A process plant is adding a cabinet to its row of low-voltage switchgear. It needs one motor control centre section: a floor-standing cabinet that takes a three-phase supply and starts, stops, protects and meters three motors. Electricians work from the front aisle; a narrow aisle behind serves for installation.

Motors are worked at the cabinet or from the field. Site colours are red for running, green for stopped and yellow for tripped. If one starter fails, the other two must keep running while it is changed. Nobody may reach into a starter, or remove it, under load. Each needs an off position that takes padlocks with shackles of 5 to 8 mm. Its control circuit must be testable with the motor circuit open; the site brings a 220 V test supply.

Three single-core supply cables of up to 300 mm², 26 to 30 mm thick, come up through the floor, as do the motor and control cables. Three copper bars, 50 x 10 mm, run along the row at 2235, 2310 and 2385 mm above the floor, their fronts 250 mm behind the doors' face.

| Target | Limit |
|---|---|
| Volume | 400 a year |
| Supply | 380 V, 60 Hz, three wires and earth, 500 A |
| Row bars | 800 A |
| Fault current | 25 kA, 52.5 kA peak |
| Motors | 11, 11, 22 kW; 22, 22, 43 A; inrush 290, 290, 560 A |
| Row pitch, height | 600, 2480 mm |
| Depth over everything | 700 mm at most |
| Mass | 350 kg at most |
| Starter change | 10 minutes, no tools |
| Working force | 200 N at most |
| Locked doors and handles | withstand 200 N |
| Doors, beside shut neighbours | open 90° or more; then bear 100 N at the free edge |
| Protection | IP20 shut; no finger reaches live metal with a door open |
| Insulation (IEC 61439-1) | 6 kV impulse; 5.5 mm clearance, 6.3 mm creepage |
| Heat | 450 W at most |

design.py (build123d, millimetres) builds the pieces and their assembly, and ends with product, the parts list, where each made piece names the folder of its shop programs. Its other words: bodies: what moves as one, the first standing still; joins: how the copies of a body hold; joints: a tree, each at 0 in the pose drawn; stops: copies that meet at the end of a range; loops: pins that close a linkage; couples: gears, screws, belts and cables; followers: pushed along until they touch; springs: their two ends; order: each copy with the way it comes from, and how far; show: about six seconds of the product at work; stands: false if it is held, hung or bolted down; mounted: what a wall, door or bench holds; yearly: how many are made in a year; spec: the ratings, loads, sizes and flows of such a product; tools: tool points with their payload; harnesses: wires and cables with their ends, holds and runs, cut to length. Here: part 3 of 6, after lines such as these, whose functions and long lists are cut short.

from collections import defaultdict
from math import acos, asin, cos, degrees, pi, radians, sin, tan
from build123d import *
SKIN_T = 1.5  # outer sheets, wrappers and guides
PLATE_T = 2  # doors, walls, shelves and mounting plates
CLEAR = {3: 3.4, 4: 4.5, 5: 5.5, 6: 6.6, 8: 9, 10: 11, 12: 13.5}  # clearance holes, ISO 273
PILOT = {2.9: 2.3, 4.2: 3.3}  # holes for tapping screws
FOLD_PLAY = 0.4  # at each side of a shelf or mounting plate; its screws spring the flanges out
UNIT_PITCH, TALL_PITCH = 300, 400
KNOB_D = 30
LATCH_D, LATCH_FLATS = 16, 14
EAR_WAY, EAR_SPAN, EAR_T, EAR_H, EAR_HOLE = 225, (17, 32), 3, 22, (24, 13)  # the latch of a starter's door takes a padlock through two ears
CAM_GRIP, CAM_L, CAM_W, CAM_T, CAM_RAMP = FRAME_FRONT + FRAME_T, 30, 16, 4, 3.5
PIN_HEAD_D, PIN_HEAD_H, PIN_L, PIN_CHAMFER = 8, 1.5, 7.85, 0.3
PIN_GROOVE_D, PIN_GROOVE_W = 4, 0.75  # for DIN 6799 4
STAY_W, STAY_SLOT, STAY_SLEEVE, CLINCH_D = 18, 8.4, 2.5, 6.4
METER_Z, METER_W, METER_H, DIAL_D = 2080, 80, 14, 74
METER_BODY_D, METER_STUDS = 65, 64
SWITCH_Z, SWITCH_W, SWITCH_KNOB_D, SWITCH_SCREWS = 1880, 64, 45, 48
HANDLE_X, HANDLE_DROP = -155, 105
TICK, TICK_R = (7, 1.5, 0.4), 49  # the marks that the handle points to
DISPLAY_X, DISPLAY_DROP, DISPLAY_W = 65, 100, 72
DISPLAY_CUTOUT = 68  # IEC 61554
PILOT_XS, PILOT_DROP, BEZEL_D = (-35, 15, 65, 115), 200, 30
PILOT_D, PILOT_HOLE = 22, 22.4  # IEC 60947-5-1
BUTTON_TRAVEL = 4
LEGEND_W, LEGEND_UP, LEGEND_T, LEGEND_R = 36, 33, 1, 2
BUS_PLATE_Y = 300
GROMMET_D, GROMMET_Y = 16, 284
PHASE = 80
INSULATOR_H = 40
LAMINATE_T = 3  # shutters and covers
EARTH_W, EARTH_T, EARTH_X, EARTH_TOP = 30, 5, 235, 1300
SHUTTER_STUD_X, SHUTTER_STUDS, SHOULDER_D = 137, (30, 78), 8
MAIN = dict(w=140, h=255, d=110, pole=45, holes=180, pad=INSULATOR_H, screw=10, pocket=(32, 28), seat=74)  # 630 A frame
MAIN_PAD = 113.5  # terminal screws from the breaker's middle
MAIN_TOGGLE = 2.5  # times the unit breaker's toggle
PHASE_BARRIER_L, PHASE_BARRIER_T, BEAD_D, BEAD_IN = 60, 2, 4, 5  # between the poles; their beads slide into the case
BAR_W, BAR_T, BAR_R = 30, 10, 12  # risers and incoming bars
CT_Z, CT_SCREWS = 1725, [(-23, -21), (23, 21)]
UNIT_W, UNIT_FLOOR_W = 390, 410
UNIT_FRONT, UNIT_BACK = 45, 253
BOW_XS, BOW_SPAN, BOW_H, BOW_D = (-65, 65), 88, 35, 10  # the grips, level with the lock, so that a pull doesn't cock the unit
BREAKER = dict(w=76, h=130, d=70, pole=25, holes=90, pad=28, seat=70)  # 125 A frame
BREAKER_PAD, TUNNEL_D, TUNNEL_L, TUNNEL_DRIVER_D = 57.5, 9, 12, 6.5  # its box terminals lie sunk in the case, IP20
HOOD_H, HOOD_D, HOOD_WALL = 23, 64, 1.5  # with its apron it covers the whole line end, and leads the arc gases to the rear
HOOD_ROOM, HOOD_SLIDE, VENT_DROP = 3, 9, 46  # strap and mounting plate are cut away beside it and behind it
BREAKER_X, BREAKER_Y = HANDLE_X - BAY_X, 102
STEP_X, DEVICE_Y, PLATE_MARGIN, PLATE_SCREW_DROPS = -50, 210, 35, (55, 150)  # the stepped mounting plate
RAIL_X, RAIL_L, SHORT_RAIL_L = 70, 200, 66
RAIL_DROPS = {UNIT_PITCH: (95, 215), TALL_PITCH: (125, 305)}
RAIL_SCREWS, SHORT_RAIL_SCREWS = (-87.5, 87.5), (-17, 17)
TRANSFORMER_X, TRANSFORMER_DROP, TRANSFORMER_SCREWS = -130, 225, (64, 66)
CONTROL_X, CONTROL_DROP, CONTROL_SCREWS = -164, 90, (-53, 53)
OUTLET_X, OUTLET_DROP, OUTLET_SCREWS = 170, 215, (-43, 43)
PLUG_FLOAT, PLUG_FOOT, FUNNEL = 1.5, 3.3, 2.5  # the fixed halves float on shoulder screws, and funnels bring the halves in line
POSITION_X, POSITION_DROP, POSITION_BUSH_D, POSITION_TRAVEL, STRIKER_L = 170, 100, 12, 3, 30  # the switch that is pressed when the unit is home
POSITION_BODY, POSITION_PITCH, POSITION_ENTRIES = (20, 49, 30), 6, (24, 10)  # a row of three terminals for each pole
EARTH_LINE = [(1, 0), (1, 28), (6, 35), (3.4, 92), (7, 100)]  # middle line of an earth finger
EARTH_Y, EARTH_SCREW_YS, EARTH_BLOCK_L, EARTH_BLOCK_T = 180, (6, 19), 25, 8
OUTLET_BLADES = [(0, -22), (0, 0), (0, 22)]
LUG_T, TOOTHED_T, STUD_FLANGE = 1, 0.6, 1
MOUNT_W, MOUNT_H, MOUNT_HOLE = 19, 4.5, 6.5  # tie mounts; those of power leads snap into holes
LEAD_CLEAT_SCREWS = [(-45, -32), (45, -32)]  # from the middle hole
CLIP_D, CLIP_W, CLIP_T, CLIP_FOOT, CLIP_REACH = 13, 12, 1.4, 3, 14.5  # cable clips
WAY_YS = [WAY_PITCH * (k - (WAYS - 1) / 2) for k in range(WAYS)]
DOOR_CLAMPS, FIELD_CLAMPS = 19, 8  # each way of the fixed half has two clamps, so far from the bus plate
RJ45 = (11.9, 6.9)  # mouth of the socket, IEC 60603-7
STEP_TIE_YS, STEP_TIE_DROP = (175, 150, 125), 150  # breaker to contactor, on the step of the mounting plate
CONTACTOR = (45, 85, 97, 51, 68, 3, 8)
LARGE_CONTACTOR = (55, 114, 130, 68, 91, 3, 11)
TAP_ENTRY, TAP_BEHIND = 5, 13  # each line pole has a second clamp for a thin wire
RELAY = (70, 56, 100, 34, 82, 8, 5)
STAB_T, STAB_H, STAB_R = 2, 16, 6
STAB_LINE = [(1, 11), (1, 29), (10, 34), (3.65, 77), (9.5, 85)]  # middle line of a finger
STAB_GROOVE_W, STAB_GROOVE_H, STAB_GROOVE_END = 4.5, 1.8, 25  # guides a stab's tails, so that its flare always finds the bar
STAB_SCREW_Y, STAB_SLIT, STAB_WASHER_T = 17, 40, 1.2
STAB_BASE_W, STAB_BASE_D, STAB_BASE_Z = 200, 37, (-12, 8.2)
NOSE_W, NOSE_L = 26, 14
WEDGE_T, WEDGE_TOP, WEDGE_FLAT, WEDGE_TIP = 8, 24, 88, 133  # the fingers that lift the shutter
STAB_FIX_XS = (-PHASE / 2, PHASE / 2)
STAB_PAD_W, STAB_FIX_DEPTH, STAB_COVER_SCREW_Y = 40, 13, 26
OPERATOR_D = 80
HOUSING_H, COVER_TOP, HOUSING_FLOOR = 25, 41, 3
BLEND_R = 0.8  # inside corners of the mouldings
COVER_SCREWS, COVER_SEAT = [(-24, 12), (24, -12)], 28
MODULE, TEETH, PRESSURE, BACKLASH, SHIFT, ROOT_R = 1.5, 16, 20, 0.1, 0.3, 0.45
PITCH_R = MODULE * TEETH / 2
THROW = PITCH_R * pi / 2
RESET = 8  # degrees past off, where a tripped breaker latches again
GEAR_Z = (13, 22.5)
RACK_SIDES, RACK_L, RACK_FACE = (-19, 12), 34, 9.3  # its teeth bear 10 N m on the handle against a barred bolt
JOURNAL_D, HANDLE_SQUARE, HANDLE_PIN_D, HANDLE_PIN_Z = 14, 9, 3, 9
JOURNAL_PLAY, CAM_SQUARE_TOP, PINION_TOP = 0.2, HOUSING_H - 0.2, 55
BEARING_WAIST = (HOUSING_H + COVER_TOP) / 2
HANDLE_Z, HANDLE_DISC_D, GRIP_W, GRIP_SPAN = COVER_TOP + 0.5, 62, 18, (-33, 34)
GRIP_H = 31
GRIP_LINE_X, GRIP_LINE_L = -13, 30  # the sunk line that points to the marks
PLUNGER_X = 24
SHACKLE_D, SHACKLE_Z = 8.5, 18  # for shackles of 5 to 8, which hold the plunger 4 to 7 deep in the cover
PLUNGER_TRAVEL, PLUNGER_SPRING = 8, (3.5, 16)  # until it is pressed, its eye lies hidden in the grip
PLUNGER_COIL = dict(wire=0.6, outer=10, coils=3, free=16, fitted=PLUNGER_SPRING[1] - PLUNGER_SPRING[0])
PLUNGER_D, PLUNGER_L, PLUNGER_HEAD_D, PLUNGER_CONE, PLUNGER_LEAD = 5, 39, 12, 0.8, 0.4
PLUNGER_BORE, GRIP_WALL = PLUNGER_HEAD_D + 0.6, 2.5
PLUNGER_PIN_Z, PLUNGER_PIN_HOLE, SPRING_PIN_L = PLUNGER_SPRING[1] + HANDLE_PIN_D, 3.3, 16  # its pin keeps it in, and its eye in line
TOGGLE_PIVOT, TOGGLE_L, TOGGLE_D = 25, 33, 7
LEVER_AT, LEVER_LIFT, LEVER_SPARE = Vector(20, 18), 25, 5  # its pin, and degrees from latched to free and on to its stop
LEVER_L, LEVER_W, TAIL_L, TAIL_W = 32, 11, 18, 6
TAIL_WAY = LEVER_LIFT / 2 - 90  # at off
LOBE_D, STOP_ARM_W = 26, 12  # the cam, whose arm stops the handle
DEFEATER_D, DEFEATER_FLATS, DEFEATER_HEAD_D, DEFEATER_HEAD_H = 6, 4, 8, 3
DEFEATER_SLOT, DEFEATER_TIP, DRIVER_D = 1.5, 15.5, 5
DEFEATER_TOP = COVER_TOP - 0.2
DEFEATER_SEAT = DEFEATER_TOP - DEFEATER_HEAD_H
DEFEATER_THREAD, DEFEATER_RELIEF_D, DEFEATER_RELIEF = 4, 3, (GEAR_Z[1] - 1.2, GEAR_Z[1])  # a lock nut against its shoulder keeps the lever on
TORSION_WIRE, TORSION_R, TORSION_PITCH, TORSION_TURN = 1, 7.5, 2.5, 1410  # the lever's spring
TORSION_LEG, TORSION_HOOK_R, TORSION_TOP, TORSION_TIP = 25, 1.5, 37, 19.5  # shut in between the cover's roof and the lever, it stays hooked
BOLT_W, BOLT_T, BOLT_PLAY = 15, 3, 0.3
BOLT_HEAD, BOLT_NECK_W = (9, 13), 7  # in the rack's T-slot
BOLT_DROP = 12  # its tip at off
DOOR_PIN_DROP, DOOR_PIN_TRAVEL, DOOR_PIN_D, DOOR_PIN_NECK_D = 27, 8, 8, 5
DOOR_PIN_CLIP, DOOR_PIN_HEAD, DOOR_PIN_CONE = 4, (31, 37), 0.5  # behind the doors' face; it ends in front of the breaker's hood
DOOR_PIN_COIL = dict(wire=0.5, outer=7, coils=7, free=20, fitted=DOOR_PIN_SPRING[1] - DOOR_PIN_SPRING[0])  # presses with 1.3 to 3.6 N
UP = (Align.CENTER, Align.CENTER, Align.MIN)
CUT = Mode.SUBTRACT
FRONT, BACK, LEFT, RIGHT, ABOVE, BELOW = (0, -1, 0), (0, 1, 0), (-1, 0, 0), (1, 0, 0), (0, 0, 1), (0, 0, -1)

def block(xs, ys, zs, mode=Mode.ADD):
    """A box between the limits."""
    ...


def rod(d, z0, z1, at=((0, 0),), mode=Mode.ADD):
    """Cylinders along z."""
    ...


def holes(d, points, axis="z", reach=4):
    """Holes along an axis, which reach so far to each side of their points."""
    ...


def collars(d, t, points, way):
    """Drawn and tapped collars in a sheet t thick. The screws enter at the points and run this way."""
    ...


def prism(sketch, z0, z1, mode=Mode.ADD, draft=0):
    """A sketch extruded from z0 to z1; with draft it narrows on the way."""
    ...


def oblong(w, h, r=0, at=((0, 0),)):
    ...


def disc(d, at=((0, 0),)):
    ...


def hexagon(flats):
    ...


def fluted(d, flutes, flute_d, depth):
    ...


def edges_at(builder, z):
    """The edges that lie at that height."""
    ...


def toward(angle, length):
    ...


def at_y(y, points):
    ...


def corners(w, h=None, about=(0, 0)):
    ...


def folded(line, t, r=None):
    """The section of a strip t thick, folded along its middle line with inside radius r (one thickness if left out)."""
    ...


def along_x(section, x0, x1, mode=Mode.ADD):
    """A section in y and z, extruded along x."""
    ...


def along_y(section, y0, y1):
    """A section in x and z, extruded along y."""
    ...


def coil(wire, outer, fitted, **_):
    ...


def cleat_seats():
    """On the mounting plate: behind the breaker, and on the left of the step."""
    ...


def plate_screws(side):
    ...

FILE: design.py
def mounting_plate(pitch):
    """Stepped: the breaker stands forward, with the transformer behind it."""
    x, high, low = UNIT_W / 2 - SKIN_T - FOLD_PLAY - PLATE_T / 2, BREAKER_Y + PLATE_T / 2, DEVICE_Y + PLATE_T / 2
    with BuildPart() as plate:
        prism(folded([(-x, high + 22), (-x, high), (STEP_X, high), (STEP_X, low), (x, low), (x, low + 22)], PLATE_T), -RAIL_DROPS[pitch][1] - PLATE_MARGIN, -PLATE_MARGIN)
        for side in (-1, 1):
            collars(5, PLATE_T, [(u - side * (SKIN_T + FOLD_PLAY), y, z) for u, y, z in plate_screws(side)], (-side, 0, 0))
        collars(5, PLATE_T, at_y(BREAKER_Y, corners(BREAKER["pole"], BREAKER["holes"], (BREAKER_X, -HANDLE_DROP))), BACK)
        collars(4, PLATE_T, [(RAIL_X + u, DEVICE_Y, -drop) for u in RAIL_SCREWS for drop in RAIL_DROPS[pitch]], BACK)
        for seat in cleat_seats():
            collars(5, PLATE_T, [seat.from_local_coords(at) for at in LEAD_CLEAT_SCREWS], -seat.z_dir)
        holes(MOUNT_HOLE, [(STEP_X, y, -STEP_TIE_DROP) for y in STEP_TIE_YS], "x")
        block([BREAKER_X + side * (BREAKER["w"] + HOOD_ROOM) / 2 for side in (-1, 1)], (BREAKER_Y, BREAKER_Y + PLATE_T), (-VENT_DROP, 0), CUT)
    return plate.part


def make_mounting_plate():
    return mounting_plate(UNIT_PITCH)


def make_tall_mounting_plate():
    return mounting_plate(TALL_PITCH)


def contact_finger(line, height, screw_ys):
    """As it sits on the bar."""
    with BuildPart() as finger:
        prism(folded(line, STAB_T, STAB_R), -height / 2, height / 2)
        along_x(oblong(2 * STAB_SLIT, STAB_T, 0.9, [(line[-1][1], 0)]), 0, 15, CUT)  # two legs, two points of contact
        holes(CLEAR[5], [(0, y, 0) for y in screw_ys], "x")
    return finger.part


def make_stab_finger():
    return contact_finger(STAB_LINE, STAB_H, [STAB_SCREW_Y])


def make_stab_base():
    """The stabs float in its pockets, between their screws and their shoulders, their tails in a groove; two wedges reach ahead of them."""
    (low, high), floor, ledge = STAB_BASE_Z, -STAB_H / 2, STAB_GROOVE_H - STAB_H / 2
    stabs = (-PHASE, 0, PHASE)
    with BuildPart() as base:
        prism(oblong(WEDGE_T, WEDGE_TIP - STAB_BASE_D + 2, at=[(x, (WEDGE_TIP + STAB_BASE_D - 2) / 2) for x in STAB_FIX_XS]), low, WEDGE_TOP, draft=1)
        with BuildSketch(Plane.YZ):
            Polygon((WEDGE_FLAT, WEDGE_TOP), (WEDGE_TIP, low + 3), (WEDGE_TIP + 1, low + 3), (WEDGE_TIP + 1, WEDGE_TOP), align=None)
        extrude(amount=PHASE, both=True, mode=CUT)
        prism(oblong(STAB_BASE_W, STAB_BASE_D - 0.5, at=[(0, STAB_BASE_D / 2 + 0.25)]), low, high, draft=1)
        prism(oblong(STAB_PAD_W, 2, at=[(x, 1) for x in STAB_FIX_XS]), low, high)  # the pads on the wrapper are square: a slide forms them
        prism(oblong(NOSE_W, NOSE_L + 2, at=[(x, 1 - NOSE_L / 2) for x in stabs]), low, high, draft=1)
        pockets = ((18, -NOSE_L - 2, 8, high, floor), (26, 6, 23, high, ledge), (8, 20, 32, high, ledge),  # lug, screw, tails
                   (8, STAB_GROOVE_END, 32, high, floor), (26, 28.7, STAB_BASE_D + 2, high, floor), (STAB_GROOVE_W, 6, 32, ledge, floor))  # bends, shoulders, groove
        for w, y0, y1, z0, z1 in pockets:
            prism(oblong(w, y1 - y0, at=[(x, (y0 + y1) / 2) for x in stabs]), z0, z1, CUT, 1)
        prism(oblong(16, STAB_BASE_D - 10, 2, [(x + side * 14, STAB_BASE_D / 2) for x in STAB_FIX_XS for side in (-1, 1)]), high, floor, CUT, 1)  # coring
        for x in STAB_FIX_XS:
            extrude(Plane.XZ * disc(PILOT[4.2] + 0.1, [(x, 0)]), amount=-STAB_FIX_DEPTH, taper=0.5, mode=CUT)
        prism(disc(PILOT[4.2] + 0.1, [(x, STAB_COVER_SCREW_Y) for x in STAB_FIX_XS]), high, high - STAB_FIX_DEPTH, CUT, 0.5)
    return base.part


def make_stab_cover():
    with BuildPart() as cover:
        block((-STAB_BASE_W / 2 + 1, STAB_BASE_W / 2 - 1), (0.5, STAB_BASE_D - 2.5), (0, LAMINATE_T))
        prism(oblong(NOSE_W - 1, NOSE_L + 1, at=[(k * PHASE, 1 - NOSE_L / 2) for k in (-1, 0, 1)]), 0, LAMINATE_T)
        holes(CLEAR[4], [(x, STAB_COVER_SCREW_Y) for x in STAB_FIX_XS])
    return cover.part


def make_earth_finger():
    """A pair conducts like 18 mm2 of copper."""
    return contact_finger(EARTH_LINE, EARTH_W, EARTH_SCREW_YS)


def make_earth_block():
    """Between the wrapper's side and the earth fingers."""
    with BuildPart() as spacer:
        block((-EARTH_W / 2, EARTH_W / 2), (0, EARTH_BLOCK_L), (0, EARTH_BLOCK_T))
        rod(CLEAR[5], 0, EARTH_BLOCK_T, [(0, y) for y in EARTH_SCREW_YS], CUT)
    return spacer.part


# ================================================================ Rotary operator

def bolt_window():
    """The racking bolt's way through the housing's wall, open through the floor so that it needs no slide.."""
    with BuildPart() as window:
        prism(oblong(BOLT_W + 1.4, 8, at=[(0, OPERATOR_D / 2 - 2)]), 0, HOUSING_FLOOR + BOLT_T + BOLT_PLAY, draft=3)
    return window.part


def make_operator_housing():
    """Bolted through the breaker. The ends of one notch in its rim stop the cam at reset and on, those of the other the lever.."""
    window, notches = bolt_window(), (GEAR_Z[1] - 0.3, HOUSING_H)
    with BuildSketch() as sweep_of_cam:
        Polygon((0, 0), toward(180, OPERATOR_D), toward(RESET - 90, OPERATOR_D), align=None)
        offset(amount=STOP_ARM_W / 2)
    with BuildSketch() as sweep_of_lever:
        with Locations(LEVER_AT):
            Polygon((0, 0), (LEVER_L, 0), toward(LEVER_LIFT + LEVER_SPARE, LEVER_L), align=None)
        offset(amount=LEVER_W / 2)
    with BuildPart() as housing:
        prism(disc(OPERATOR_D), 0, HOUSING_H, draft=1)
        prism(oblong(BREAKER["pole"] + 14, BREAKER["holes"] + 14, 6), 0, HOUSING_FLOOR, draft=1)
        prism(disc(OPERATOR_D - 6), HOUSING_H, HOUSING_FLOOR, CUT, 1)
        prism(disc(7, COVER_SCREWS), HOUSING_FLOOR, HOUSING_H, draft=1)
        fillet(edges_at(housing, HOUSING_FLOOR), BLEND_R)
        prism(oblong(2.5, 54, at=[(RACK_SIDES[0] - 1.45, 0), (RACK_SIDES[1] + 1.45, 0)]), HOUSING_FLOOR, 10, draft=0.5)  # guides of the rack
        prism(disc(PILOT[2.9] + 0.1, COVER_SCREWS), HOUSING_H, HOUSING_H - 11, CUT, 0.5)
        prism(disc(3.5, COVER_SCREWS), 0, HOUSING_H - 13.5, CUT, 1)  # coring
        prism(oblong(14, 30, 2), 0, HOUSING_FLOOR, CUT)  # for the toggle
        add(window, mode=CUT)
        rod(CLEAR[5], 0, HOUSING_FLOOR, corners(BREAKER["pole"], BREAKER["holes"]), CUT)
        prism(sweep_of_cam.sketch, *notches, CUT)
        prism(sweep_of_lever.sketch, *notches, CUT)
    return housing.part


def make_operator_cover():
    roof, socket = COVER_TOP - 3, HANDLE_Z - PLUNGER_TRAVEL
    with BuildPart() as cover:
        prism(disc(OPERATOR_D - 0.5), HOUSING_H, COVER_TOP, draft=1)
        fillet(cover.edges().sort_by(Axis.Z)[-1], 2)
        prism(disc(OPERATOR_D - 6), HOUSING_H, roof, CUT, 1)
        prism(disc(JOURNAL_D + 6), roof, HOUSING_H, draft=1)  # bearing
        prism(disc(11, COVER_SCREWS), roof, HOUSING_H, draft=1)
        prism(disc(2 * TORSION_R - 2, [LEVER_AT]), roof, HOUSING_H, draft=1)  # bears the defeater, and is the arbor of the spring
        prism(disc(PLUNGER_D + 4, [(PLUNGER_X, 0)]), roof, socket - 2, draft=1)
        fillet(edges_at(cover, roof), BLEND_R)
        prism(disc(6.4, COVER_SCREWS), COVER_TOP, COVER_SEAT, CUT, 1)
        rod(CLEAR[3], HOUSING_H, COVER_SEAT, COVER_SCREWS, CUT)
        for mouth in (HOUSING_H, COVER_TOP):
            prism(disc(JOURNAL_D + 0.1), mouth, BEARING_WAIST, CUT, 0.5)
        prism(disc(DEFEATER_HEAD_D + 0.4, [LEVER_AT]), COVER_TOP, DEFEATER_SEAT, CUT, 1)
        prism(disc(DEFEATER_D + 0.35, [LEVER_AT]), DEFEATER_SEAT, HOUSING_H, CUT, 0.5)
        prism(disc(PLUNGER_D + 0.7, [(PLUNGER_X, 0)]), COVER_TOP, socket, CUT, 0.5)  # takes the padlock plunger at off
    return cover.part


def bolt_head(play=0):
    """About the rack's middle.."""
    low, high = BOLT_HEAD
    with BuildSketch() as outline:
        with Locations((0, low - play)):
            Rectangle(BOLT_W + 2 * play, high - low + 2 * play, align=(Align.CENTER, Align.MIN))
            Rectangle(BOLT_NECK_W + 2 * play, RACK_L / 2, align=(Align.CENTER, Align.MIN))
    return outline.sketch


def make_racking_bolt():
    """About the rack's middle. At off, the eye of its keyhole lies round the door pin, and its hole over the breaker's middle terminal screw.."""
    foot, tip = RACK_L / 2 + BOLT_PLAY, THROW / 2 + HANDLE_DROP - BOLT_DROP
    eye, screw = THROW / 2 + HANDLE_DROP - DOOR_PIN_DROP, THROW / 2 + BREAKER_PAD
    with BuildPart() as bolt:
        with BuildSketch() as outline:
            add(oblong(BOLT_W, tip - foot, at=[(0, (foot + tip) / 2)]))
            chamfer(outline.vertices().group_by(Axis.Y)[-1], 1.5)
            add(bolt_head())
            SlotCenterPoint((0, eye + 0.5), (0, eye + 2), DOOR_PIN_D + 1, mode=CUT)  # with room for the reset
            SlotCenterPoint((0, (eye + screw) / 2), (0, eye), DOOR_PIN_NECK_D + 0.8, mode=CUT)
        extrude(amount=BOLT_T)
        holes(TUNNEL_DRIVER_D + 0.5, [(0, screw)])
    return bolt.part


def make_door_pin():
    """From the doors' face back along z.."""
    with BuildPart() as pin:
        rod(DOOR_PIN_NECK_D, PLATE_T, DOOR_PIN_CLIP)
        rod(PIN_GROOVE_D, DOOR_PIN_CLIP, DOOR_PIN_CLIP + PIN_GROOVE_W)
        rod(DOOR_PIN_NECK_D, DOOR_PIN_CLIP + PIN_GROOVE_W, DOOR_PIN_HEAD[0])
        rod(DOOR_PIN_D, *DOOR_PIN_HEAD)
        chamfer([pin.edges().sort_by(Axis.Z)[k] for k in (0, -1)], DOOR_PIN_CONE)
    return pin.part


def make_door_pin_spring():
    return coil(**DOOR_PIN_COIL)


def make_operator_rack():
    """Its slot carries the breaker's toggle, and its T-slot the racking bolt.."""
    root, tip, slope = -PITCH_R - (1.25 + SHIFT) * MODULE, -PITCH_R + (1 - SHIFT) * MODULE, tan(radians(PRESSURE))
    half, base, ledge, back = pi * MODULE / 4 - BACKLASH / 2, HOUSING_FLOOR + 3, GEAR_Z[0] - 0.3, root - 2.5
    with BuildPart() as rack:
        prism(oblong(RACK_SIDES[1] - RACK_SIDES[0], RACK_L, 1, [(sum(RACK_SIDES) / 2, 0)]), HOUSING_FLOOR, base, draft=2)
        prism(oblong(16, 12.5, 1), base, ledge, draft=1.5)  # collar; the pinion keeps it down
        prism(oblong(tip - back + 0.5, 30.5, 0.5, [((tip + back) / 2, 0)]), base, ledge, draft=1.5)  # wall under the teeth
        deck = rack.faces().filter_by(Plane.XY).filter_by_position(Axis.Z, base - 0.01, base + 0.01)[0]
        fillet([edge for foot in deck.inner_wires() for edge in foot.edges()], 0.6)
        prism(oblong(2.5, 26, 1, [((tip + back) / 2, 0)]), HOUSING_FLOOR, base + 4, CUT, 2)  # coring
        prism(bolt_head(BOLT_PLAY / 2 + 0.1), base, HOUSING_FLOOR, CUT, 2)
        with BuildSketch(Plane.XY.offset(ledge)) as teeth:
            add(oblong(root - back, 30, 0.5, [((root + back) / 2, 0)]))
            with GridLocations(0, pi * MODULE, 1, 6):
                Polygon((root, -half - 1.25 * MODULE * slope), (tip, -half + MODULE * slope), (tip, half - MODULE * slope), (root, half + 1.25 * MODULE * slope), align=None)
            fillet(teeth.vertices().group_by(Axis.X)[-2].sort_by(Axis.Y)[1:-1], ROOT_R)
        extrude(amount=RACK_FACE, taper=0.5)
        prism(oblong(11.4, TOGGLE_D + 0.4, 0.5), GEAR_Z[0], HOUSING_FLOOR, CUT, 1)
    return rack.part


def involute_teeth():
    base, root, tip = PITCH_R * cos(radians(PRESSURE)), PITCH_R - (1.25 - SHIFT) * MODULE, PITCH_R + (1 + SHIFT) * MODULE

    def point(r, tooth, side):
        roll, pressure = acos(base / max(r, base)), radians(PRESSURE)
        half = (pi / 2 + 2 * SHIFT * tan(pressure)) / TEETH - BACKLASH / 2 / PITCH_R + tan(pressure) - pressure - tan(roll) + roll
        return r * cos(2 * pi * tooth / TEETH + side * half), r * sin(2 * pi * tooth / TEETH + side * half)

    with BuildSketch() as outline:
        with BuildLine():
            for k in range(TEETH):
                for side in (-1, 1):
                    Line(point(root, k, side), point(base, k, side))
                    ThreePointArc(*(point(r, k, side) for r in (base, PITCH_R + SHIFT * MODULE, tip)))
                ThreePointArc(*(point(tip, k, side) for side in (-1, 0, 1)))
                ThreePointArc(point(root, k, 1), point(root, k + 0.5, 0), point(root, k + 1, -1))
        make_face()
    return outline.sketch


def cam_square():
    return oblong(JOURNAL_D, JOURNAL_D, 1.5)


def handle_square():
    return oblong(HANDLE_SQUARE, HANDLE_SQUARE, 1)


def make_operator_pinion():
    with BuildPart() as pinion:
        prism(involute_teeth(), *GEAR_Z)  # hobbed all round, where a sector would do
        prism(cam_square(), GEAR_Z[1], CAM_SQUARE_TOP)
        rod(JOURNAL_D - JOURNAL_PLAY, GEAR_Z[1], HANDLE_Z)
        prism(handle_square(), HANDLE_Z, PINION_TOP)
        holes(HANDLE_PIN_D, [(0, 0, HANDLE_Z + HANDLE_PIN_Z)], "y", HANDLE_SQUARE)
    return pinion.part

def make_interlock_cam():
    """At off, where its lobe holds the lever's tail out.."""
    lobe = LEVER_AT + toward(TAIL_WAY, TAIL_L) + toward(TAIL_WAY - 90, (LOBE_D + TAIL_W) / 2)
    with BuildPart() as cam:
        with BuildSketch():
            SlotCenterPoint(lobe / 2, lobe, LOBE_D)
            add(oblong(STOP_ARM_W, OPERATOR_D / 2, 1, [(0, -OPERATOR_D / 4)]))
            RectangleRounded(JOURNAL_D + 0.1, JOURNAL_D + 0.1, 1, mode=CUT)
        extrude(amount=PLATE_T)
    return cam.part


def make_interlock_lever():
    """About its pin, the nose along x.."""
    tip = toward(TAIL_WAY - LEVER_LIFT, TAIL_L)
    with BuildSketch() as eye:
        Circle(DEFEATER_D / 2 + 0.1)
        Rectangle(2 * DEFEATER_D, DEFEATER_FLATS + 0.2, mode=Mode.INTERSECT)
    with BuildPart() as lever:
        with BuildSketch() as outline:
            Rectangle(LEVER_L, LEVER_W, align=(Align.MIN, Align.CENTER))
            fillet(outline.vertices().group_by(Axis.X)[-1], 1.5)
            Circle(LEVER_W / 2)
            SlotCenterPoint(tip / 2, tip, TAIL_W)
            add(eye.sketch, mode=CUT)
        extrude(amount=PLATE_T)
    return lever.part


def make_defeater_pin():
    """The lever's pivot, and keyed to it by two flats. At on, its slot lies under the hole in the handle.."""
    with BuildPart() as pin:
        rod(DEFEATER_THREAD, DEFEATER_TIP, DEFEATER_RELIEF[0])
        rod(DEFEATER_RELIEF_D, *DEFEATER_RELIEF)
        rod(DEFEATER_D, DEFEATER_RELIEF[1], DEFEATER_SEAT)
        rod(DEFEATER_HEAD_D, DEFEATER_SEAT, DEFEATER_TOP)
        chamfer(pin.edges().sort_by(Axis.Z)[0], PIN_CHAMFER)
        prism(oblong(DEFEATER_D, DEFEATER_FLATS, at=[(0, side * DEFEATER_FLATS) for side in (-1, 1)]), DEFEATER_RELIEF[1], CAM_SQUARE_TOP, CUT)
        prism(oblong(2 * DEFEATER_HEAD_D, DEFEATER_SLOT), DEFEATER_TOP - DEFEATER_SLOT, DEFEATER_TOP, CUT)
    return pin.part


def torsion_reach():
    """The length of the spring's leg that crosses the lever's tail and hooks down over its far edge."""
    slant = radians(TORSION_TURN - TAIL_WAY)
    return ((TAIL_W + TORSION_WIRE) / 2 + TORSION_R * cos(slant)) / sin(slant)


def make_lever_spring():
    """About the lever's pin. Its upper leg lies on the cover's bearing.."""
    fall = TORSION_PITCH * TORSION_TURN / 360
    start, last = Vector(0, -TORSION_R, TORSION_TOP), toward(TORSION_TURN - 90, TORSION_R) + (0, 0, TORSION_TOP - fall)
    knee = last + toward(TORSION_TURN, torsion_reach())
    with BuildPart() as spring:
        with BuildLine() as path:
            Line(start - (TORSION_LEG, 0), start)
            add(Helix(TORSION_PITCH, fall, TORSION_R, (0, 0, TORSION_TOP), BELOW, lefthand=True, mode=Mode.PRIVATE).rotate(Axis.Z, 90))
            FilletPolyline(last, knee, (knee.X, knee.Y, TORSION_TIP), radius=TORSION_HOOK_R)
        with BuildSketch(Plane(start - (TORSION_LEG, 0), z_dir=RIGHT)):
            Circle(TORSION_WIRE / 2)
        sweep(path=path.line)
    return spring.part


def plunger_bore():
    prism(disc(PLUNGER_BORE, [(PLUNGER_X, 0)]), GRIP_H, PLUNGER_SPRING[0], CUT, 0.5)


def pin_slot():
    """The way of the plunger's pin, from the handle's hollow into the bore.."""
    with BuildPart() as slot:
        prism(oblong(6, HANDLE_PIN_D + 0.7, at=[(PLUNGER_X - PLUNGER_HEAD_D / 2 - 2.5, 0)]), 0, PLUNGER_PIN_Z + HANDLE_PIN_D / 2, draft=0.5)
        plunger_bore()
    return slot.part


def handle_moulding():
    """At off, its point to the left. No shackle passes its tail until the plunger has been pressed into the cover."""
    (nose, tail), half, at, slot = GRIP_SPAN, GRIP_W / 2, [(PLUNGER_X, 0)], pin_slot()
    with BuildSketch() as grip:
        Polygon((nose, -4), (nose + 10, -half), (tail, -half), (tail, half), (nose + 10, half), (nose, 4), align=None)
        fillet(grip.vertices().group_by(Axis.X)[-1], 6)
        fillet(grip.vertices().filter_by_position(Axis.X, nose, nose + 10), 3)
    with BuildSketch() as coring:
        add(grip.sketch)
        offset(amount=-GRIP_WALL)
        add(oblong(HANDLE_SQUARE + 2 * GRIP_WALL, GRIP_W, at=[(0, 0), (PLUNGER_X + 3, 0)]), mode=CUT)
        add(disc(PLUNGER_BORE + 3, at), mode=CUT)
    with BuildPart() as handle:
        prism(disc(HANDLE_DISC_D), 0, 3, draft=1)
        prism(grip.sketch, 0, GRIP_H, draft=1.5)
        fillet(handle.edges().group_by(Axis.Z)[-1], 1.5)
        prism(coring.sketch, 0, GRIP_H - GRIP_WALL, CUT, 1)
        fillet(edges_at(handle, GRIP_H - GRIP_WALL), BLEND_R)
        prism(oblong(HANDLE_SQUARE + 0.3, HANDLE_SQUARE + 0.3), 0, GRIP_H - GRIP_WALL, CUT, 0.5)
        prism(oblong(GRIP_LINE_L, TICK[1], at=[(GRIP_LINE_X, 0)]), GRIP_H, GRIP_H - TICK[2], CUT, 10)
        plunger_bore()
        rod(PLUNGER_D + 0.2, 0, GRIP_H, at, CUT)
        add(slot, mode=CUT)
        prism(disc(DRIVER_D, [LEVER_AT.rotate(Axis.Z, 90)]), 3, 0, CUT, 1)  # over the defeater at on
    return handle.part


def make_operator_handle():
    with BuildPart() as handle:
        add(handle_moulding())
        holes(HANDLE_PIN_D, [(0, 0, HANDLE_PIN_Z)], "y", GRIP_W)
        holes(SHACKLE_D, [(PLUNGER_X, 0, SHACKLE_Z)], "y", GRIP_W)
        holes(PLUNGER_PIN_HOLE, [(GRIP_SPAN[1], 0, PLUNGER_PIN_Z)], "x", GRIP_SPAN[1] - PLUNGER_X)
    return handle.part


def make_padlock_plunger():
    """Pressed home, its eye is in line with the hole in the handle; let go, the grip's walls cover it."""
    with BuildPart() as plunger:
        rod(PLUNGER_D, 0, PLUNGER_SPRING[1])
        rod(PLUNGER_HEAD_D, PLUNGER_SPRING[1], PLUNGER_L)
        chamfer(plunger.edges().sort_by(Axis.Z)[-1], PLUNGER_CONE)
        chamfer(plunger.edges().sort_by(Axis.Z)[0], PLUNGER_LEAD)
        holes(SHACKLE_D, [(0, 0, SHACKLE_Z + PLUNGER_TRAVEL)], "y", PLUNGER_HEAD_D)
        holes(HANDLE_PIN_D, [(0, 0, PLUNGER_PIN_Z)], "x", PLUNGER_HEAD_D)
    return plunger.part


def make_plunger_spring():
    return coil(**PLUNGER_COIL)


# ================================================================ Bought units

def make_latch_body():
    with BuildPart() as body:
        rod(LATCH_D, 0.3 - CAM_GRIP, 0)
        block((-LATCH_D, LATCH_D), (-LATCH_FLATS / 2, LATCH_FLATS / 2), (-CAM_GRIP, 0), Mode.INTERSECT)
        prism(disc(26), 0, 3, draft=15)
        rod(8.2, -CAM_GRIP, 3, mode=CUT)
    return body.part


def make_latch_knob():
    with BuildPart() as knob:
        rod(KNOB_D, 9, 20)
        fillet(knob.edges().sort_by(Axis.Z)[-1], 3)
        prism(fluted(KNOB_D + 0.2, 12, 4, 0.9), 9, 20, Mode.INTERSECT)
        rod(18, 3.1, 9)
        rod(8, -CAM_GRIP, 4)
        rod(10, 19.4, 20, mode=CUT)
    return knob.part


def make_latch_cam():
    back, rim = -CAM_GRIP - CAM_T, -CAM_GRIP - CAM_RAMP
    with BuildSketch() as outline:
        with Locations(((CAM_L - CAM_W / 2) / 2, 0)):
            SlotOverall(CAM_L + CAM_W / 2, CAM_W)
    with BuildPart() as cam:
        prism(outline.sketch, back, rim)
        prism(outline.sketch, rim, -CAM_GRIP, draft=60)  # a ramp draws the door onto its seal
        rod(LATCH_FLATS, rim, -CAM_GRIP)
        prism(hexagon(8), back - 3.5, back)  # its screw
    return cam.part


def latch_ear(side, inner, low):
    """Beside a line that runs out from the latch's axis along x."""
    with BuildPart() as ear:
        block((inner, EAR_SPAN[1]), (0.2 * side, (0.2 + EAR_T) * side), (low, EAR_H))
        holes(SHACKLE_D, [(EAR_HOLE[0], 0, EAR_HOLE[1])], "y", 4)
    return ear.part


def make_padlock_latch_body():
    """The knob's ear turns away from this one, unless a shackle ties the two."""
    plain, ear = make_latch_body(), latch_ear(-1, EAR_SPAN[0], 0)
    with BuildPart() as foot:
        block((8, EAR_SPAN[1]), (-8, -0.2), (0, 2.5))
        add(ear)
    with BuildPart() as body:
        add(plain)
        add(Rot(0, 0, EAR_WAY) * foot.part)
    return body.part


def make_padlock_latch_knob():
    plain, ear = make_latch_knob(), latch_ear(1, 12, 4)
    with BuildPart() as knob:
        add(plain)
        add(Rot(0, 0, EAR_WAY) * ear)
    return knob.part


def make_meter_case():
    with BuildPart() as case:
        prism(oblong(METER_W, METER_W, 4), 0, METER_H)
        fillet(case.edges().group_by(Axis.Z)[-1], 1.5)
        rod(DIAL_D, METER_H - 6, METER_H, mode=CUT)
        rod(DIAL_D + 2, METER_H - 2, METER_H, mode=CUT)  # seat of the glass
        rod(METER_BODY_D, -50, 0)
        rod(METER_BODY_D - 4, -51.5, -50)
        rod(METER_BODY_D - 3, -53, -51.5)  # the terminal cover snaps over this bead
        rod(4, -12, 0, corners(METER_STUDS))
        rod(8, -56, -50, [(-15, 0), (15, 0)])  # terminals
    return case.part


def make_meter_dial():
    with BuildPart() as dial:
        rod(DIAL_D, METER_H - 6, METER_H - 5)
        with BuildSketch(Plane.XY.offset(METER_H - 5)):
            with PolarLocations(32, 31, -30, 240, endpoint=True):
                Rectangle(4, 0.6)
            with PolarLocations(30, 7, -30, 240, endpoint=True):
                Rectangle(8, 1.2)
        extrude(amount=-0.4, mode=CUT)
        rod(2, 0, METER_H, mode=CUT)
    return dial.part


def make_meter_pointer():
    with BuildPart() as pointer:
        rod(5, METER_H - 5, METER_H - 3)
        rod(2, METER_H - 6, METER_H - 5)
        with BuildSketch(Plane.XY.offset(METER_H - 3.6)):
            Polygon((-6, -1), (29, -0.4), (29, 0.4), (-6, 1), align=None, rotation=210)
        extrude(amount=0.6)
    return pointer.part


def make_meter_glass():
    with BuildPart() as glass:
        rod(DIAL_D + 2, METER_H - 2, METER_H - 0.5)
    return glass.part


def make_meter_terminal_cover():
    with BuildPart() as cover:
        rod(METER_BODY_D, -66, -50)
        rod(METER_BODY_D - 3, -64.5, -51.5, mode=CUT)
        rod(METER_BODY_D - 4, -51.5, -50, mode=CUT)
        prism(oblong(8, METER_BODY_D / 2, at=[(x, -METER_BODY_D / 4) for x in (-15, 15)]), -63, -50, CUT)  # for the leads
    return cover.part


def make_meter_switch_plate():
    with BuildPart() as plate:
        prism(oblong(SWITCH_W, SWITCH_W, 3), 0, 6)
        prism(oblong(SWITCH_W - 6, SWITCH_W - 6, 1.5), 4, 6, CUT)
        rod(10, 0, 6, mode=CUT)
        rod(CLEAR[4], 0, 6, corners(SWITCH_SCREWS), CUT)
    return plate.part


def make_meter_switch_face():
    with BuildPart() as face:
        prism(oblong(SWITCH_W - 6, SWITCH_W - 6, 1.5), 4, 6)
        rod(10, 4, 6, mode=CUT)
        rod(CLEAR[4], 4, 6, corners(SWITCH_SCREWS), CUT)
        with Locations((0, 0, 6)), PolarLocations(25.5, 4):
            Box(4, 1, 0.8, mode=CUT)  # a mark for each position
    return face.part


def make_meter_switch_knob():
    with BuildPart() as knob:
        rod(SWITCH_KNOB_D, 24, 42)
        fillet(knob.edges().sort_by(Axis.Z)[-1], 7)
        prism(fluted(SWITCH_KNOB_D + 0.2, 8, 11, 2.6), 24, 42, Mode.INTERSECT)
        prism(disc(26), 24, 6.3, draft=10)
        rod(7.8, -8, 7)
        block((-0.6, 0.6), (4, 15), (41.4, 42), CUT)  # pointer line
    return knob.part


def make_meter_switch_body():
    with BuildPart() as body:
        prism(oblong(58, 58, 4), -24, -PLATE_T)
        for z in (-24, -37, -50):  # three contact stages, four terminals each
            prism(oblong(54, 54, 2), z - 1, z)
            prism(oblong(58, 55, 2), z - 13, z - 1)
            prism(oblong(8, 11, at=corners(58, 29)), z - 11, z - 3, CUT)
        rod(8, -8.5, 0, mode=CUT)
        rod(4, -14, 0, corners(SWITCH_SCREWS), CUT)
    return body.part


def make_display_case():
    half = DISPLAY_CUTOUT / 2
    with BuildPart() as case:
        prism(oblong(DISPLAY_W, DISPLAY_W, 3), 0, 13)
        fillet(case.edges().group_by(Axis.Z)[-1], 1.5)
        prism(oblong(66, 30, 1.5, [(0, 18)]), 11.5, 13, CUT)
        block((-DISPLAY_W, DISPLAY_W), (0, 1), (12, 13), CUT)  # seam of the flap over the keys
        block((-8, 8), (-DISPLAY_W / 2, -DISPLAY_W / 2 + 2.5), (11, 13), CUT)  # its finger notch
        prism(oblong(DISPLAY_CUTOUT - 0.6, DISPLAY_CUTOUT - 0.6, 1), -32, 0)
        with BuildSketch(Plane.XZ):  # panel clips
            Polygon((half - 1, -PLATE_T), (half - 1, -12), (half + 0.6, -PLATE_T), align=None)
            mirror(about=Plane.YZ)
        extrude(amount=8, both=True)
        prism(oblong(*RJ45), -32, -18, CUT)
    return case.part


def make_display_window():
    with BuildPart() as window:
        prism(oblong(66, 30, 1.5, [(0, 18)]), 11.5, 12.7)
    return window.part


def make_pilot_bezel():
    """On its legend plate."""
    with BuildPart() as bezel:
        rod(BEZEL_D, 0, 10)
        chamfer(bezel.edges().sort_by(Axis.Z)[-1], 2)
        rod(PILOT_D, -18, 0)
        block((-1.5, 1.5), (10, 12.4), (-2.6, 0))  # key
        rod(22.8, 1, 10, mode=CUT)
    return bezel.part


def make_pilot_nut():
    with BuildPart() as nut:
        prism(fluted(28, 12, 2, 1), -LEGEND_T - PLATE_T - 5, -LEGEND_T - PLATE_T)
        rod(PILOT_D, -10, 0, mode=CUT)
    return nut.part


def make_pilot_contacts():
    with BuildPart() as contacts:
        prism(oblong(30, 40, 2), -24, -14)
        rod(PILOT_D, -18, -14, mode=CUT)
        prism(oblong(9.6, 38, at=[(-5, 0), (5, 0)]), -50, -24)
        rod(6.6, -50, -47, corners(10, 28), CUT)  # terminal screws
        prism(oblong(5, 8, at=corners(10, 38)), -45, -41, CUT)  # wire entries
    return contacts.part


def make_button():
    with BuildPart() as button:
        rod(22.5, 1 + BUTTON_TRAVEL, 14)
        fillet(button.edges().sort_by(Axis.Z)[-1], 1.5)
    return button.part


def make_selector_knob():
    with BuildPart() as knob:
        prism(oblong(8, 27, 3.5), 10.3, 25, draft=3)
        fillet(knob.edges().group_by(Axis.Z)[-1], 0.8)
        rod(22.5, 1, 10.5)
        block((-0.8, 0.8), (3, 12), (24.5, 25), CUT)  # pointer line
    return knob.part


def breaker_terminals(size, reach):
    return [(k * size["pole"], side * reach) for k in (-1, 0, 1) for side in (-1, 1)]


def breaker_case(size, toggle):
    bolts, d = corners(size["pole"], size["holes"]), size["d"]
    prism(oblong(size["w"], size["h"], 2), 0, d)
    rod(5.4, 0, d, bolts, CUT)
    block((-5.1 * toggle, 5.1 * toggle), (-15 * toggle, 15 * toggle), (d - (TOGGLE_PIVOT + 6) * toggle, d), CUT)
    holes(4.1 * toggle, [(0, 0, d - TOGGLE_PIVOT * toggle)], "x", 8.1 * toggle)


def phase_barrier_places():
    return [Rot(0, 0, turn) * Pos(side * MAIN["pole"] / 2, MAIN["h"] / 2) for turn in (0, 180) for side in (-1, 1)]


def make_phase_barrier():
    """About the end of the breaker's case."""
    with BuildPart() as barrier:
        block((-PHASE_BARRIER_T / 2, PHASE_BARRIER_T / 2), (-BEAD_IN, PHASE_BARRIER_L), (0, MAIN["d"]))
        rod(BEAD_D, 0, MAIN["d"], [(0, -BEAD_IN)])
    return barrier.part


def make_main_breaker():
    (wide, deep), d, barrier = MAIN["pocket"], MAIN["d"], make_phase_barrier()
    with BuildPart() as case:
        breaker_case(MAIN, MAIN_TOGGLE)
        prism(oblong(wide, 2 * deep, at=breaker_terminals(MAIN, MAIN["h"] / 2)), MAIN["pad"] - 8, d, CUT)
        rod(MAIN["screw"] + 1, MAIN["pad"] - 20, d, breaker_terminals(MAIN, MAIN_PAD), CUT)
        rod(10, MAIN["seat"], d, corners(MAIN["pole"], MAIN["holes"]), CUT)
        add([where * barrier for where in phase_barrier_places()], mode=CUT)
    return case.part


def make_unit_breaker():
    with BuildPart() as case:
        breaker_case(BREAKER, 1)
        holes(TUNNEL_D, [(x, y, BREAKER["pad"]) for x, y in breaker_terminals(BREAKER, BREAKER["h"] / 2)], "y", TUNNEL_L)
        rod(TUNNEL_DRIVER_D, BREAKER["pad"] + TUNNEL_D, BREAKER["d"], breaker_terminals(BREAKER, BREAKER_PAD), CUT)
    return case.part


def make_terminal_hood():
    """Clipped on the unit breaker's line end; each lead has a channel of its own."""
    top = BREAKER["h"] / 2
    with BuildPart() as hood:
        block((-BREAKER["w"] / 2, BREAKER["w"] / 2), (top, top + HOOD_H), (0, HOOD_D))
        prism(oblong(BREAKER["pole"] - 2, 2 * (HOOD_H - HOOD_WALL), at=breaker_terminals(BREAKER, top)[1::2]), 0, HOOD_D - HOOD_WALL, CUT)
        block((-BREAKER["w"] / 2, BREAKER["w"] / 2), (top, top + HOOD_WALL), (HOOD_D, BREAKER["d"]))  # apron
    return hood.part


def make_main_breaker_pads():
    (wide, deep), screws = MAIN["pocket"], breaker_terminals(MAIN, MAIN_PAD)
    with BuildPart() as pads:
        prism(oblong(wide - 1, deep - 1, at=screws), MAIN["pad"] - 8, MAIN["pad"])
        rod(MAIN["screw"], 0, MAIN["pad"], screws, CUT)
    return pads.part


def breaker_toggle(k):
    """About its pivot; k times the unit breaker's."""
    with BuildPart() as toggle:
        along_x(disc(4 * k), -8 * k, 8 * k)
        along_x(disc(10 * k), -5 * k, 5 * k)
        block((-5 * k, 5 * k), (-2 * k, 2 * k), (0, TOGGLE_L * k))
        along_x(disc(TOGGLE_D * k, [(0, TOGGLE_L * k)]), -5 * k, 5 * k)
    return toggle.part


def make_current_transformer():
    """On its foot; the bar runs along y."""
    middle = INSULATOR_H + BAR_T / 2
    with BuildPart() as case:
        along_y(oblong(60, 84, 5, [(0, 42)]), -15, 15)
        prism(oblong(60, 54, 3), 0, 3)
        block((-BAR_W / 2 - 0.5, BAR_W / 2 + 0.5), (-16, 16), (middle - BAR_T / 2 - 0.5, middle + BAR_T / 2 + 0.5), CUT)
        rod(CLEAR[4], 0, 3, CT_SCREWS, CUT)
        rod(8, 84, 88, [(-12, 0), (12, 0)])  # secondary terminals
    return case.part


def make_insulator():
    with BuildPart() as post:
        rod(32, 0, INSULATOR_H)
        with BuildSketch(Plane.XY.offset(12)):
            RegularPolygon(20, 8)
        extrude(amount=16)
        holes(8, [(0, 0, 0), (0, 0, INSULATOR_H)], "z", 14)
    return post.part


def din_rail(length):
    """IEC 60715, 35 x 7.5."""
    with BuildPart() as rail:
        along_x(folded([(-17.5, 7), (-13, 7), (-13, 0.5), (13, 0.5), (13, 7), (17.5, 7)], 1, 0.5), -length / 2, length / 2)
        with BuildSketch(), GridLocations(25, 0, length // 25, 1):
            SlotOverall(15, 5.3)
        extrude(amount=1, mode=CUT)
    return rail.part


def din_device(w, h, d, nose, shoulder, poles, entry):
    """A case on a 35 mm rail (IEC 60715), whose back is z = 0, with a wire entry and a screw for each pole above and below."""
    block((-w / 2, w / 2), (-h / 2, h / 2), (2, 7.5 + shoulder))
    block((-w / 2, w / 2), (-nose / 2, nose / 2), (2, 7.5 + d))
    block((-w, w), (-16, 16), (0, 7.5), CUT)
    block((-w, w), (-17.6, 17.6), (6.3, 7.5), CUT)
    xs = [w * ((k + 0.5) / poles - 0.5) for k in range(poles)]
    if xs:
        prism(oblong(entry, 12, at=[(x, side * h / 2) for x in xs for side in (-1, 1)]), shoulder - 5 - entry / 2, shoulder - 5 + entry / 2, CUT)
        rod(min(entry, 6), shoulder + 4.5, shoulder + 7.5, [(x, side * (h + nose) / 4) for x in xs for side in (-1, 1)], CUT)


def rail_unit(*sizes):
    with BuildPart() as case:
        din_device(*sizes)
    return case.part


def contactor_case(sizes):
    with BuildPart() as case:
        din_device(*sizes)
        prism(oblong(4, 12, at=[(7 * (k - 2.5), -sizes[3] / 2) for k in range(6)]), sizes[2] - 7, sizes[2] - 3, CUT)  # coil and auxiliary contacts
        holes(TAP_ENTRY, [(k * sizes[0] / 3, sizes[1] / 2, sizes[4] - 5 - TAP_BEHIND) for k in (-1, 0, 1)], "y", 6)
    return case.part


def make_contactor():
    return contactor_case(CONTACTOR)


def make_large_contactor():
    return contactor_case(LARGE_CONTACTOR)


def make_protection_relay():
    with BuildPart() as relay:
        din_device(*RELAY)
        holes(12, [(x, 0, 28) for x in (-20, 0, 20)], "y", 30)  # the motor leads pass through its current transformers
        prism(oblong(*RJ45), RELAY[2] - 6.5, RELAY[2] + 7.5, CUT)  # for the display
    return relay.part


def make_control_transformer():
    with BuildPart() as transformer:
        prism(oblong(78, 78, 3), 0, 2)
        block((-39, 39), (-20, 20), (2, 68))  # core
        along_y(oblong(50, 40, 6, [(0, 35)]), -36, 36)  # coil
        block((-30, 30), (-10, 10), (68, 82))  # terminals
        holes(4, [(12 * (k - 1.5), -10, 75) for k in range(4)], "y", 6)
        rod(CLEAR[4], 0, 2, corners(*TRANSFORMER_SCREWS), CUT)
    return transformer.part


def connector_body(w, h, d, screws, floating=False):
    foot, bore = (PLUG_FOOT, SHOULDER_D + 2 * PLUG_FLOAT) if floating else (3, CLEAR[4])
    prism(oblong(w, h, 2), 0, d)
    prism(oblong(w, screws[1] - screws[0] + 18, 2), 0, foot)
    rod(bore, 0, foot, [(0, y) for y in screws], CUT)


def funnelled_slots(w, h, mouth, floor, at=((0, 0),)):
    prism(oblong(w, h, at=at), mouth, floor, CUT)
    prism(oblong(w + 2 * FUNNEL, h + 2 * FUNNEL, at=at), mouth, mouth + (FUNNEL if floor > mouth else -FUNNEL), CUT, 45)


def make_control_plug():
    """Inside the wrapper's back; its long blades stand in a shroud, and are still engaged in the test position."""
    with BuildPart() as plug:
        connector_body(24, 90, 55, CONTROL_SCREWS)
        funnelled_slots(10.4, 82.4, 0, 48)
        prism(oblong(4, 1, at=[(0, y) for y in WAY_YS]), 3, 48)
        holes(3.5, [(0, y, 55) for y in WAY_YS], "z", 6)
    return plug.part


def make_control_socket():
    """On the bus plate. The test supply stays on it in an empty bay, so each contact lies sunk in a slot of its own."""
    with BuildPart() as socket:
        connector_body(24, 90, 25, CONTROL_SCREWS, floating=True)
        prism(oblong(10, 82), 25, 95)
        chamfer(socket.edges().group_by(Axis.Z)[-1], 1.5)
        prism(oblong(4.8, 1.8, at=[(0, y) for y in WAY_YS]), 49, 95, CUT)
        holes(3.5, [(-12, y, z) for y in WAY_YS for z in (DOOR_CLAMPS, FIELD_CLAMPS)], "x", 6)
    return socket.part


def make_outlet_plug():
    """Through the wrapper's back."""
    with BuildPart() as plug:
        connector_body(30, 70, 22, OUTLET_SCREWS)
        prism(oblong(24, 66, 2), -5, 0)
        prism(oblong(3, 14, at=OUTLET_BLADES), -25, -5)
        chamfer(plug.edges().group_by(Axis.Z)[0], 1)
        holes(7, [(-15, y, 11.5) for _, y in OUTLET_BLADES], "x", 10)
    return plug.part


def make_outlet_socket():
    """On the bus plate, its contacts sunk out of a finger's reach."""
    with BuildPart() as socket:
        connector_body(30, 70, 42, OUTLET_SCREWS, floating=True)
        funnelled_slots(3.4, 14.4, 42, 22, OUTLET_BLADES)
        holes(7, [(15, y, BUS_PLATE_Y - GROMMET_Y) for _, y in OUTLET_BLADES], "x", 10)
    return socket.part


def make_position_switch():
    """Inside the wrapper's back, its bush through it."""
    w, h, d = POSITION_BODY
    with BuildPart() as switch:
        prism(oblong(w, h, 2), 0, d)
        rod(POSITION_BUSH_D, -13, 0)
        rod(8.2, -13, 0, mode=CUT)
        holes(3.5, [(k * POSITION_PITCH, h / 2, z) for k in (-1, 0, 1) for z in POSITION_ENTRIES], "y", 6)
    return switch.part


def make_position_plunger():
    """Pressed by the striker, with 2.5 of overtravel left."""
    with BuildPart() as plunger:
        rod(8, UNIT_BACK - SKIN_T + STRIKER_L - BUS_PLATE_Y, -2.5)
        chamfer(plunger.edges().sort_by(Axis.Z)[0], 0.3)
    return plunger.part


def make_unit_grip():
    half, top = BOW_SPAN / 2, BOW_H - BOW_D / 2
    with BuildPart() as grip:
        with BuildLine(Plane.XZ) as path:
            FilletPolyline((-half, 0), (-half, top), (half, top), (half, 0), radius=12)
        sweep(disc(BOW_D, [(-half, 0)]), path.line)
        rod(5, 0, 12, [(-half, 0), (half, 0)], CUT)
    return grip.part


def gland(d):
    with BuildPart() as body:
        rod(d + 4, 8, d + 3)
        fillet(body.edges().sort_by(Axis.Z)[-1], d / 6)
        prism(hexagon(d + 5), 0, 8)
        prism(hexagon(d + 5), 12, 0.8 * d + 2)
        rod(d, -10, 0)
        rod(0.7 * d, -10, d + 3, mode=CUT)
    return body.part


def snap_bushing(d, blind=False):
    with BuildPart() as bushing:
        rod(d + 4, 0, 1.6)
        rod(d - 0.1, -PLATE_T, 0)
        prism(disc(d + 1.2), -PLATE_T, -PLATE_T - 4, draft=15)  # barb
        rod(d - 3, -7, 0 if blind else 2, mode=CUT)
        with PolarLocations(d / 2, 4 + 4 * (d // 40)):  # slits between its fingers
            Box(6, 2, 7, align=(Align.CENTER, Align.CENTER, Align.MAX), mode=CUT)
    return bushing.part


# ================================================================ Fasteners

def shank(d, length, point):
    rod(d, point - length, 0)
    with Locations((0, 0, -length)):
        Cone(d / 2 - min(point, 0.4 * d), d / 2, point, align=UP)


def pan_screw(d, length):
    """ISO 7045, and tapping screws."""
    head, high = {2.9: (5.5, 2.4), 3: (5.6, 2.4), 4: (8, 3.1), 4.2: (8, 3.5), 5: (9.5, 3.7), 6: (12, 4.6)}[d]
    with BuildPart() as screw:
        rod(head, 0, high)
        chamfer(screw.edges().sort_by(Axis.Z)[-1], high / 3)
        for w, h in ((d, d / 5), (d / 5, d)):
            prism(oblong(w, h), high / 2, high, CUT)
        shank(d, length, 0.8 * d if d in PILOT else 0.12 * d)
    return screw.part


def socket_screw(d, length):
    """ISO 4762."""
    head, high, key = {4: (7, 4, 3), 5: (8.5, 5, 4), 10: (16, 10, 8)}[d]
    with BuildPart() as screw:
        rod(head, 0, high)
        chamfer(screw.edges().sort_by(Axis.Z)[-1], d / 10)
        prism(hexagon(key), 0.45 * high, high, CUT)
        shank(d, length, 0.5)
    return screw.part


def make_button_screw():
    """ISO 7380-2 M6 x 10. The teeth under its flange cut through the powder, and so earth the sheet to the frame."""
    with BuildPart() as screw:
        rod(10, 0, 3.3)
        fillet(screw.edges().sort_by(Axis.Z)[-1], 2)
        rod(13.6, 0, 1.2)
        prism(hexagon(4), 1.2, 3.3, CUT)
        shank(6, 10, 0.5)
    return screw.part


def make_earth_screw():
    """M5 x 10, with a captive toothed washer."""
    plain = pan_screw(5, 10)
    with BuildPart() as screw:
        add(Pos(0, 0, TOOTHED_T) * plain)
        rod(10, 0, TOOTHED_T)
    return screw.part


def hex_bolt(d, length):
    """ISO 4017."""
    flats, high = {5: (8, 3.5), 6: (10, 4), 8: (13, 5.3), 10: (16, 6.4), 12: (18, 7.5)}[d]
    with BuildPart() as bolt:
        prism(hexagon(flats), 0, high)
        shank(d, length, 0.6)
    return bolt.part


def hex_nut(d, flats, high):
    with BuildPart() as nut:
        prism(hexagon(flats), 0, high)
        rod(d, 0, high, mode=CUT)
    return nut.part


def washer(bore, outside, t):
    with BuildPart() as ring:
        rod(outside, 0, t)
        rod(bore, 0, t, mode=CUT)
    return ring.part


def e_clip(groove, outside, t):
    """DIN 6799, open toward +x."""
    with BuildPart() as clip:
        rod(outside, 0, t)
        rod(groove, 0, t, mode=CUT)
        block((0, outside), (-0.4 * groove, 0.4 * groove), (0, t), CUT)
    return clip.part


def weld_stud(length):
    with BuildPart() as stud:
        rod(6.5, 0, STUD_FLANGE)
        rod(5, STUD_FLANGE, length)
    return stud.part


def make_clinch_stud():
    with BuildPart() as stud:
        rod(5, 0, 12)
        chamfer(stud.edges().sort_by(Axis.Z)[-1], 0.6)
    return stud.part


def make_flange_nut():
    """DIN 6923 M5."""
    with BuildPart() as nut:
        rod(11.8, 0, 1)
        prism(hexagon(8), 1, 5)
        rod(5, 0, 5, mode=CUT)
    return nut.part


def make_lock_nut():
    """ISO 10511 M4."""
    with BuildPart() as nut:
        prism(hexagon(7), 0, 3.2)
        prism(disc(6.6), 3.2, 5, draft=15)
        rod(4, 0, 5, mode=CUT)
    return nut.part


def make_clinch_nut():
    with BuildPart() as nut:
        rod(8.7, 0, 2)
        rod(CLINCH_D, -0.9, 0)
        rod(5, -0.9, 2, mode=CUT)
    return nut.part


def make_cable_clip():
    """The loom runs along y; the screw lies toward +x."""
    loop, bend, middle, upper, tip = (CLIP_D + CLIP_T) / 2, 1 + CLIP_T / 2, CLIP_D / 2 + CLIP_T, CLIP_FOOT - CLIP_T / 2, CLIP_REACH + CLIP_W / 2
    fall = degrees(asin((middle - upper - bend) / (loop + bend)))
    root = (loop + bend) * cos(radians(fall))
    with BuildPart() as clip:
        with BuildLine(Plane.XZ) as path:
            Line((tip, CLIP_T / 2), (0, CLIP_T / 2))
            CenterArc((0, middle), loop, -90, -270 - fall)
            CenterArc((root, upper + bend), bend, 180 - fall, 90 + fall)
            Line((root, upper), (tip, upper))
        with BuildSketch(Plane((tip, 0, CLIP_T / 2), BACK, LEFT)):
            Rectangle(CLIP_W, CLIP_T)
        sweep(path=path.line)
        holes(5.3, [(CLIP_REACH, 0)])
        fillet(clip.edges().filter_by(Axis.Z).group_by(Axis.X)[-1], 0.4 * CLIP_W)
    return clip.part


def standoff(d, flats, length):
    with BuildPart() as post:
        prism(hexagon(flats), 0, length)
        rod(d, length - 10, length, mode=CUT)
        shank(d, 7, 0.5)
    return post.part
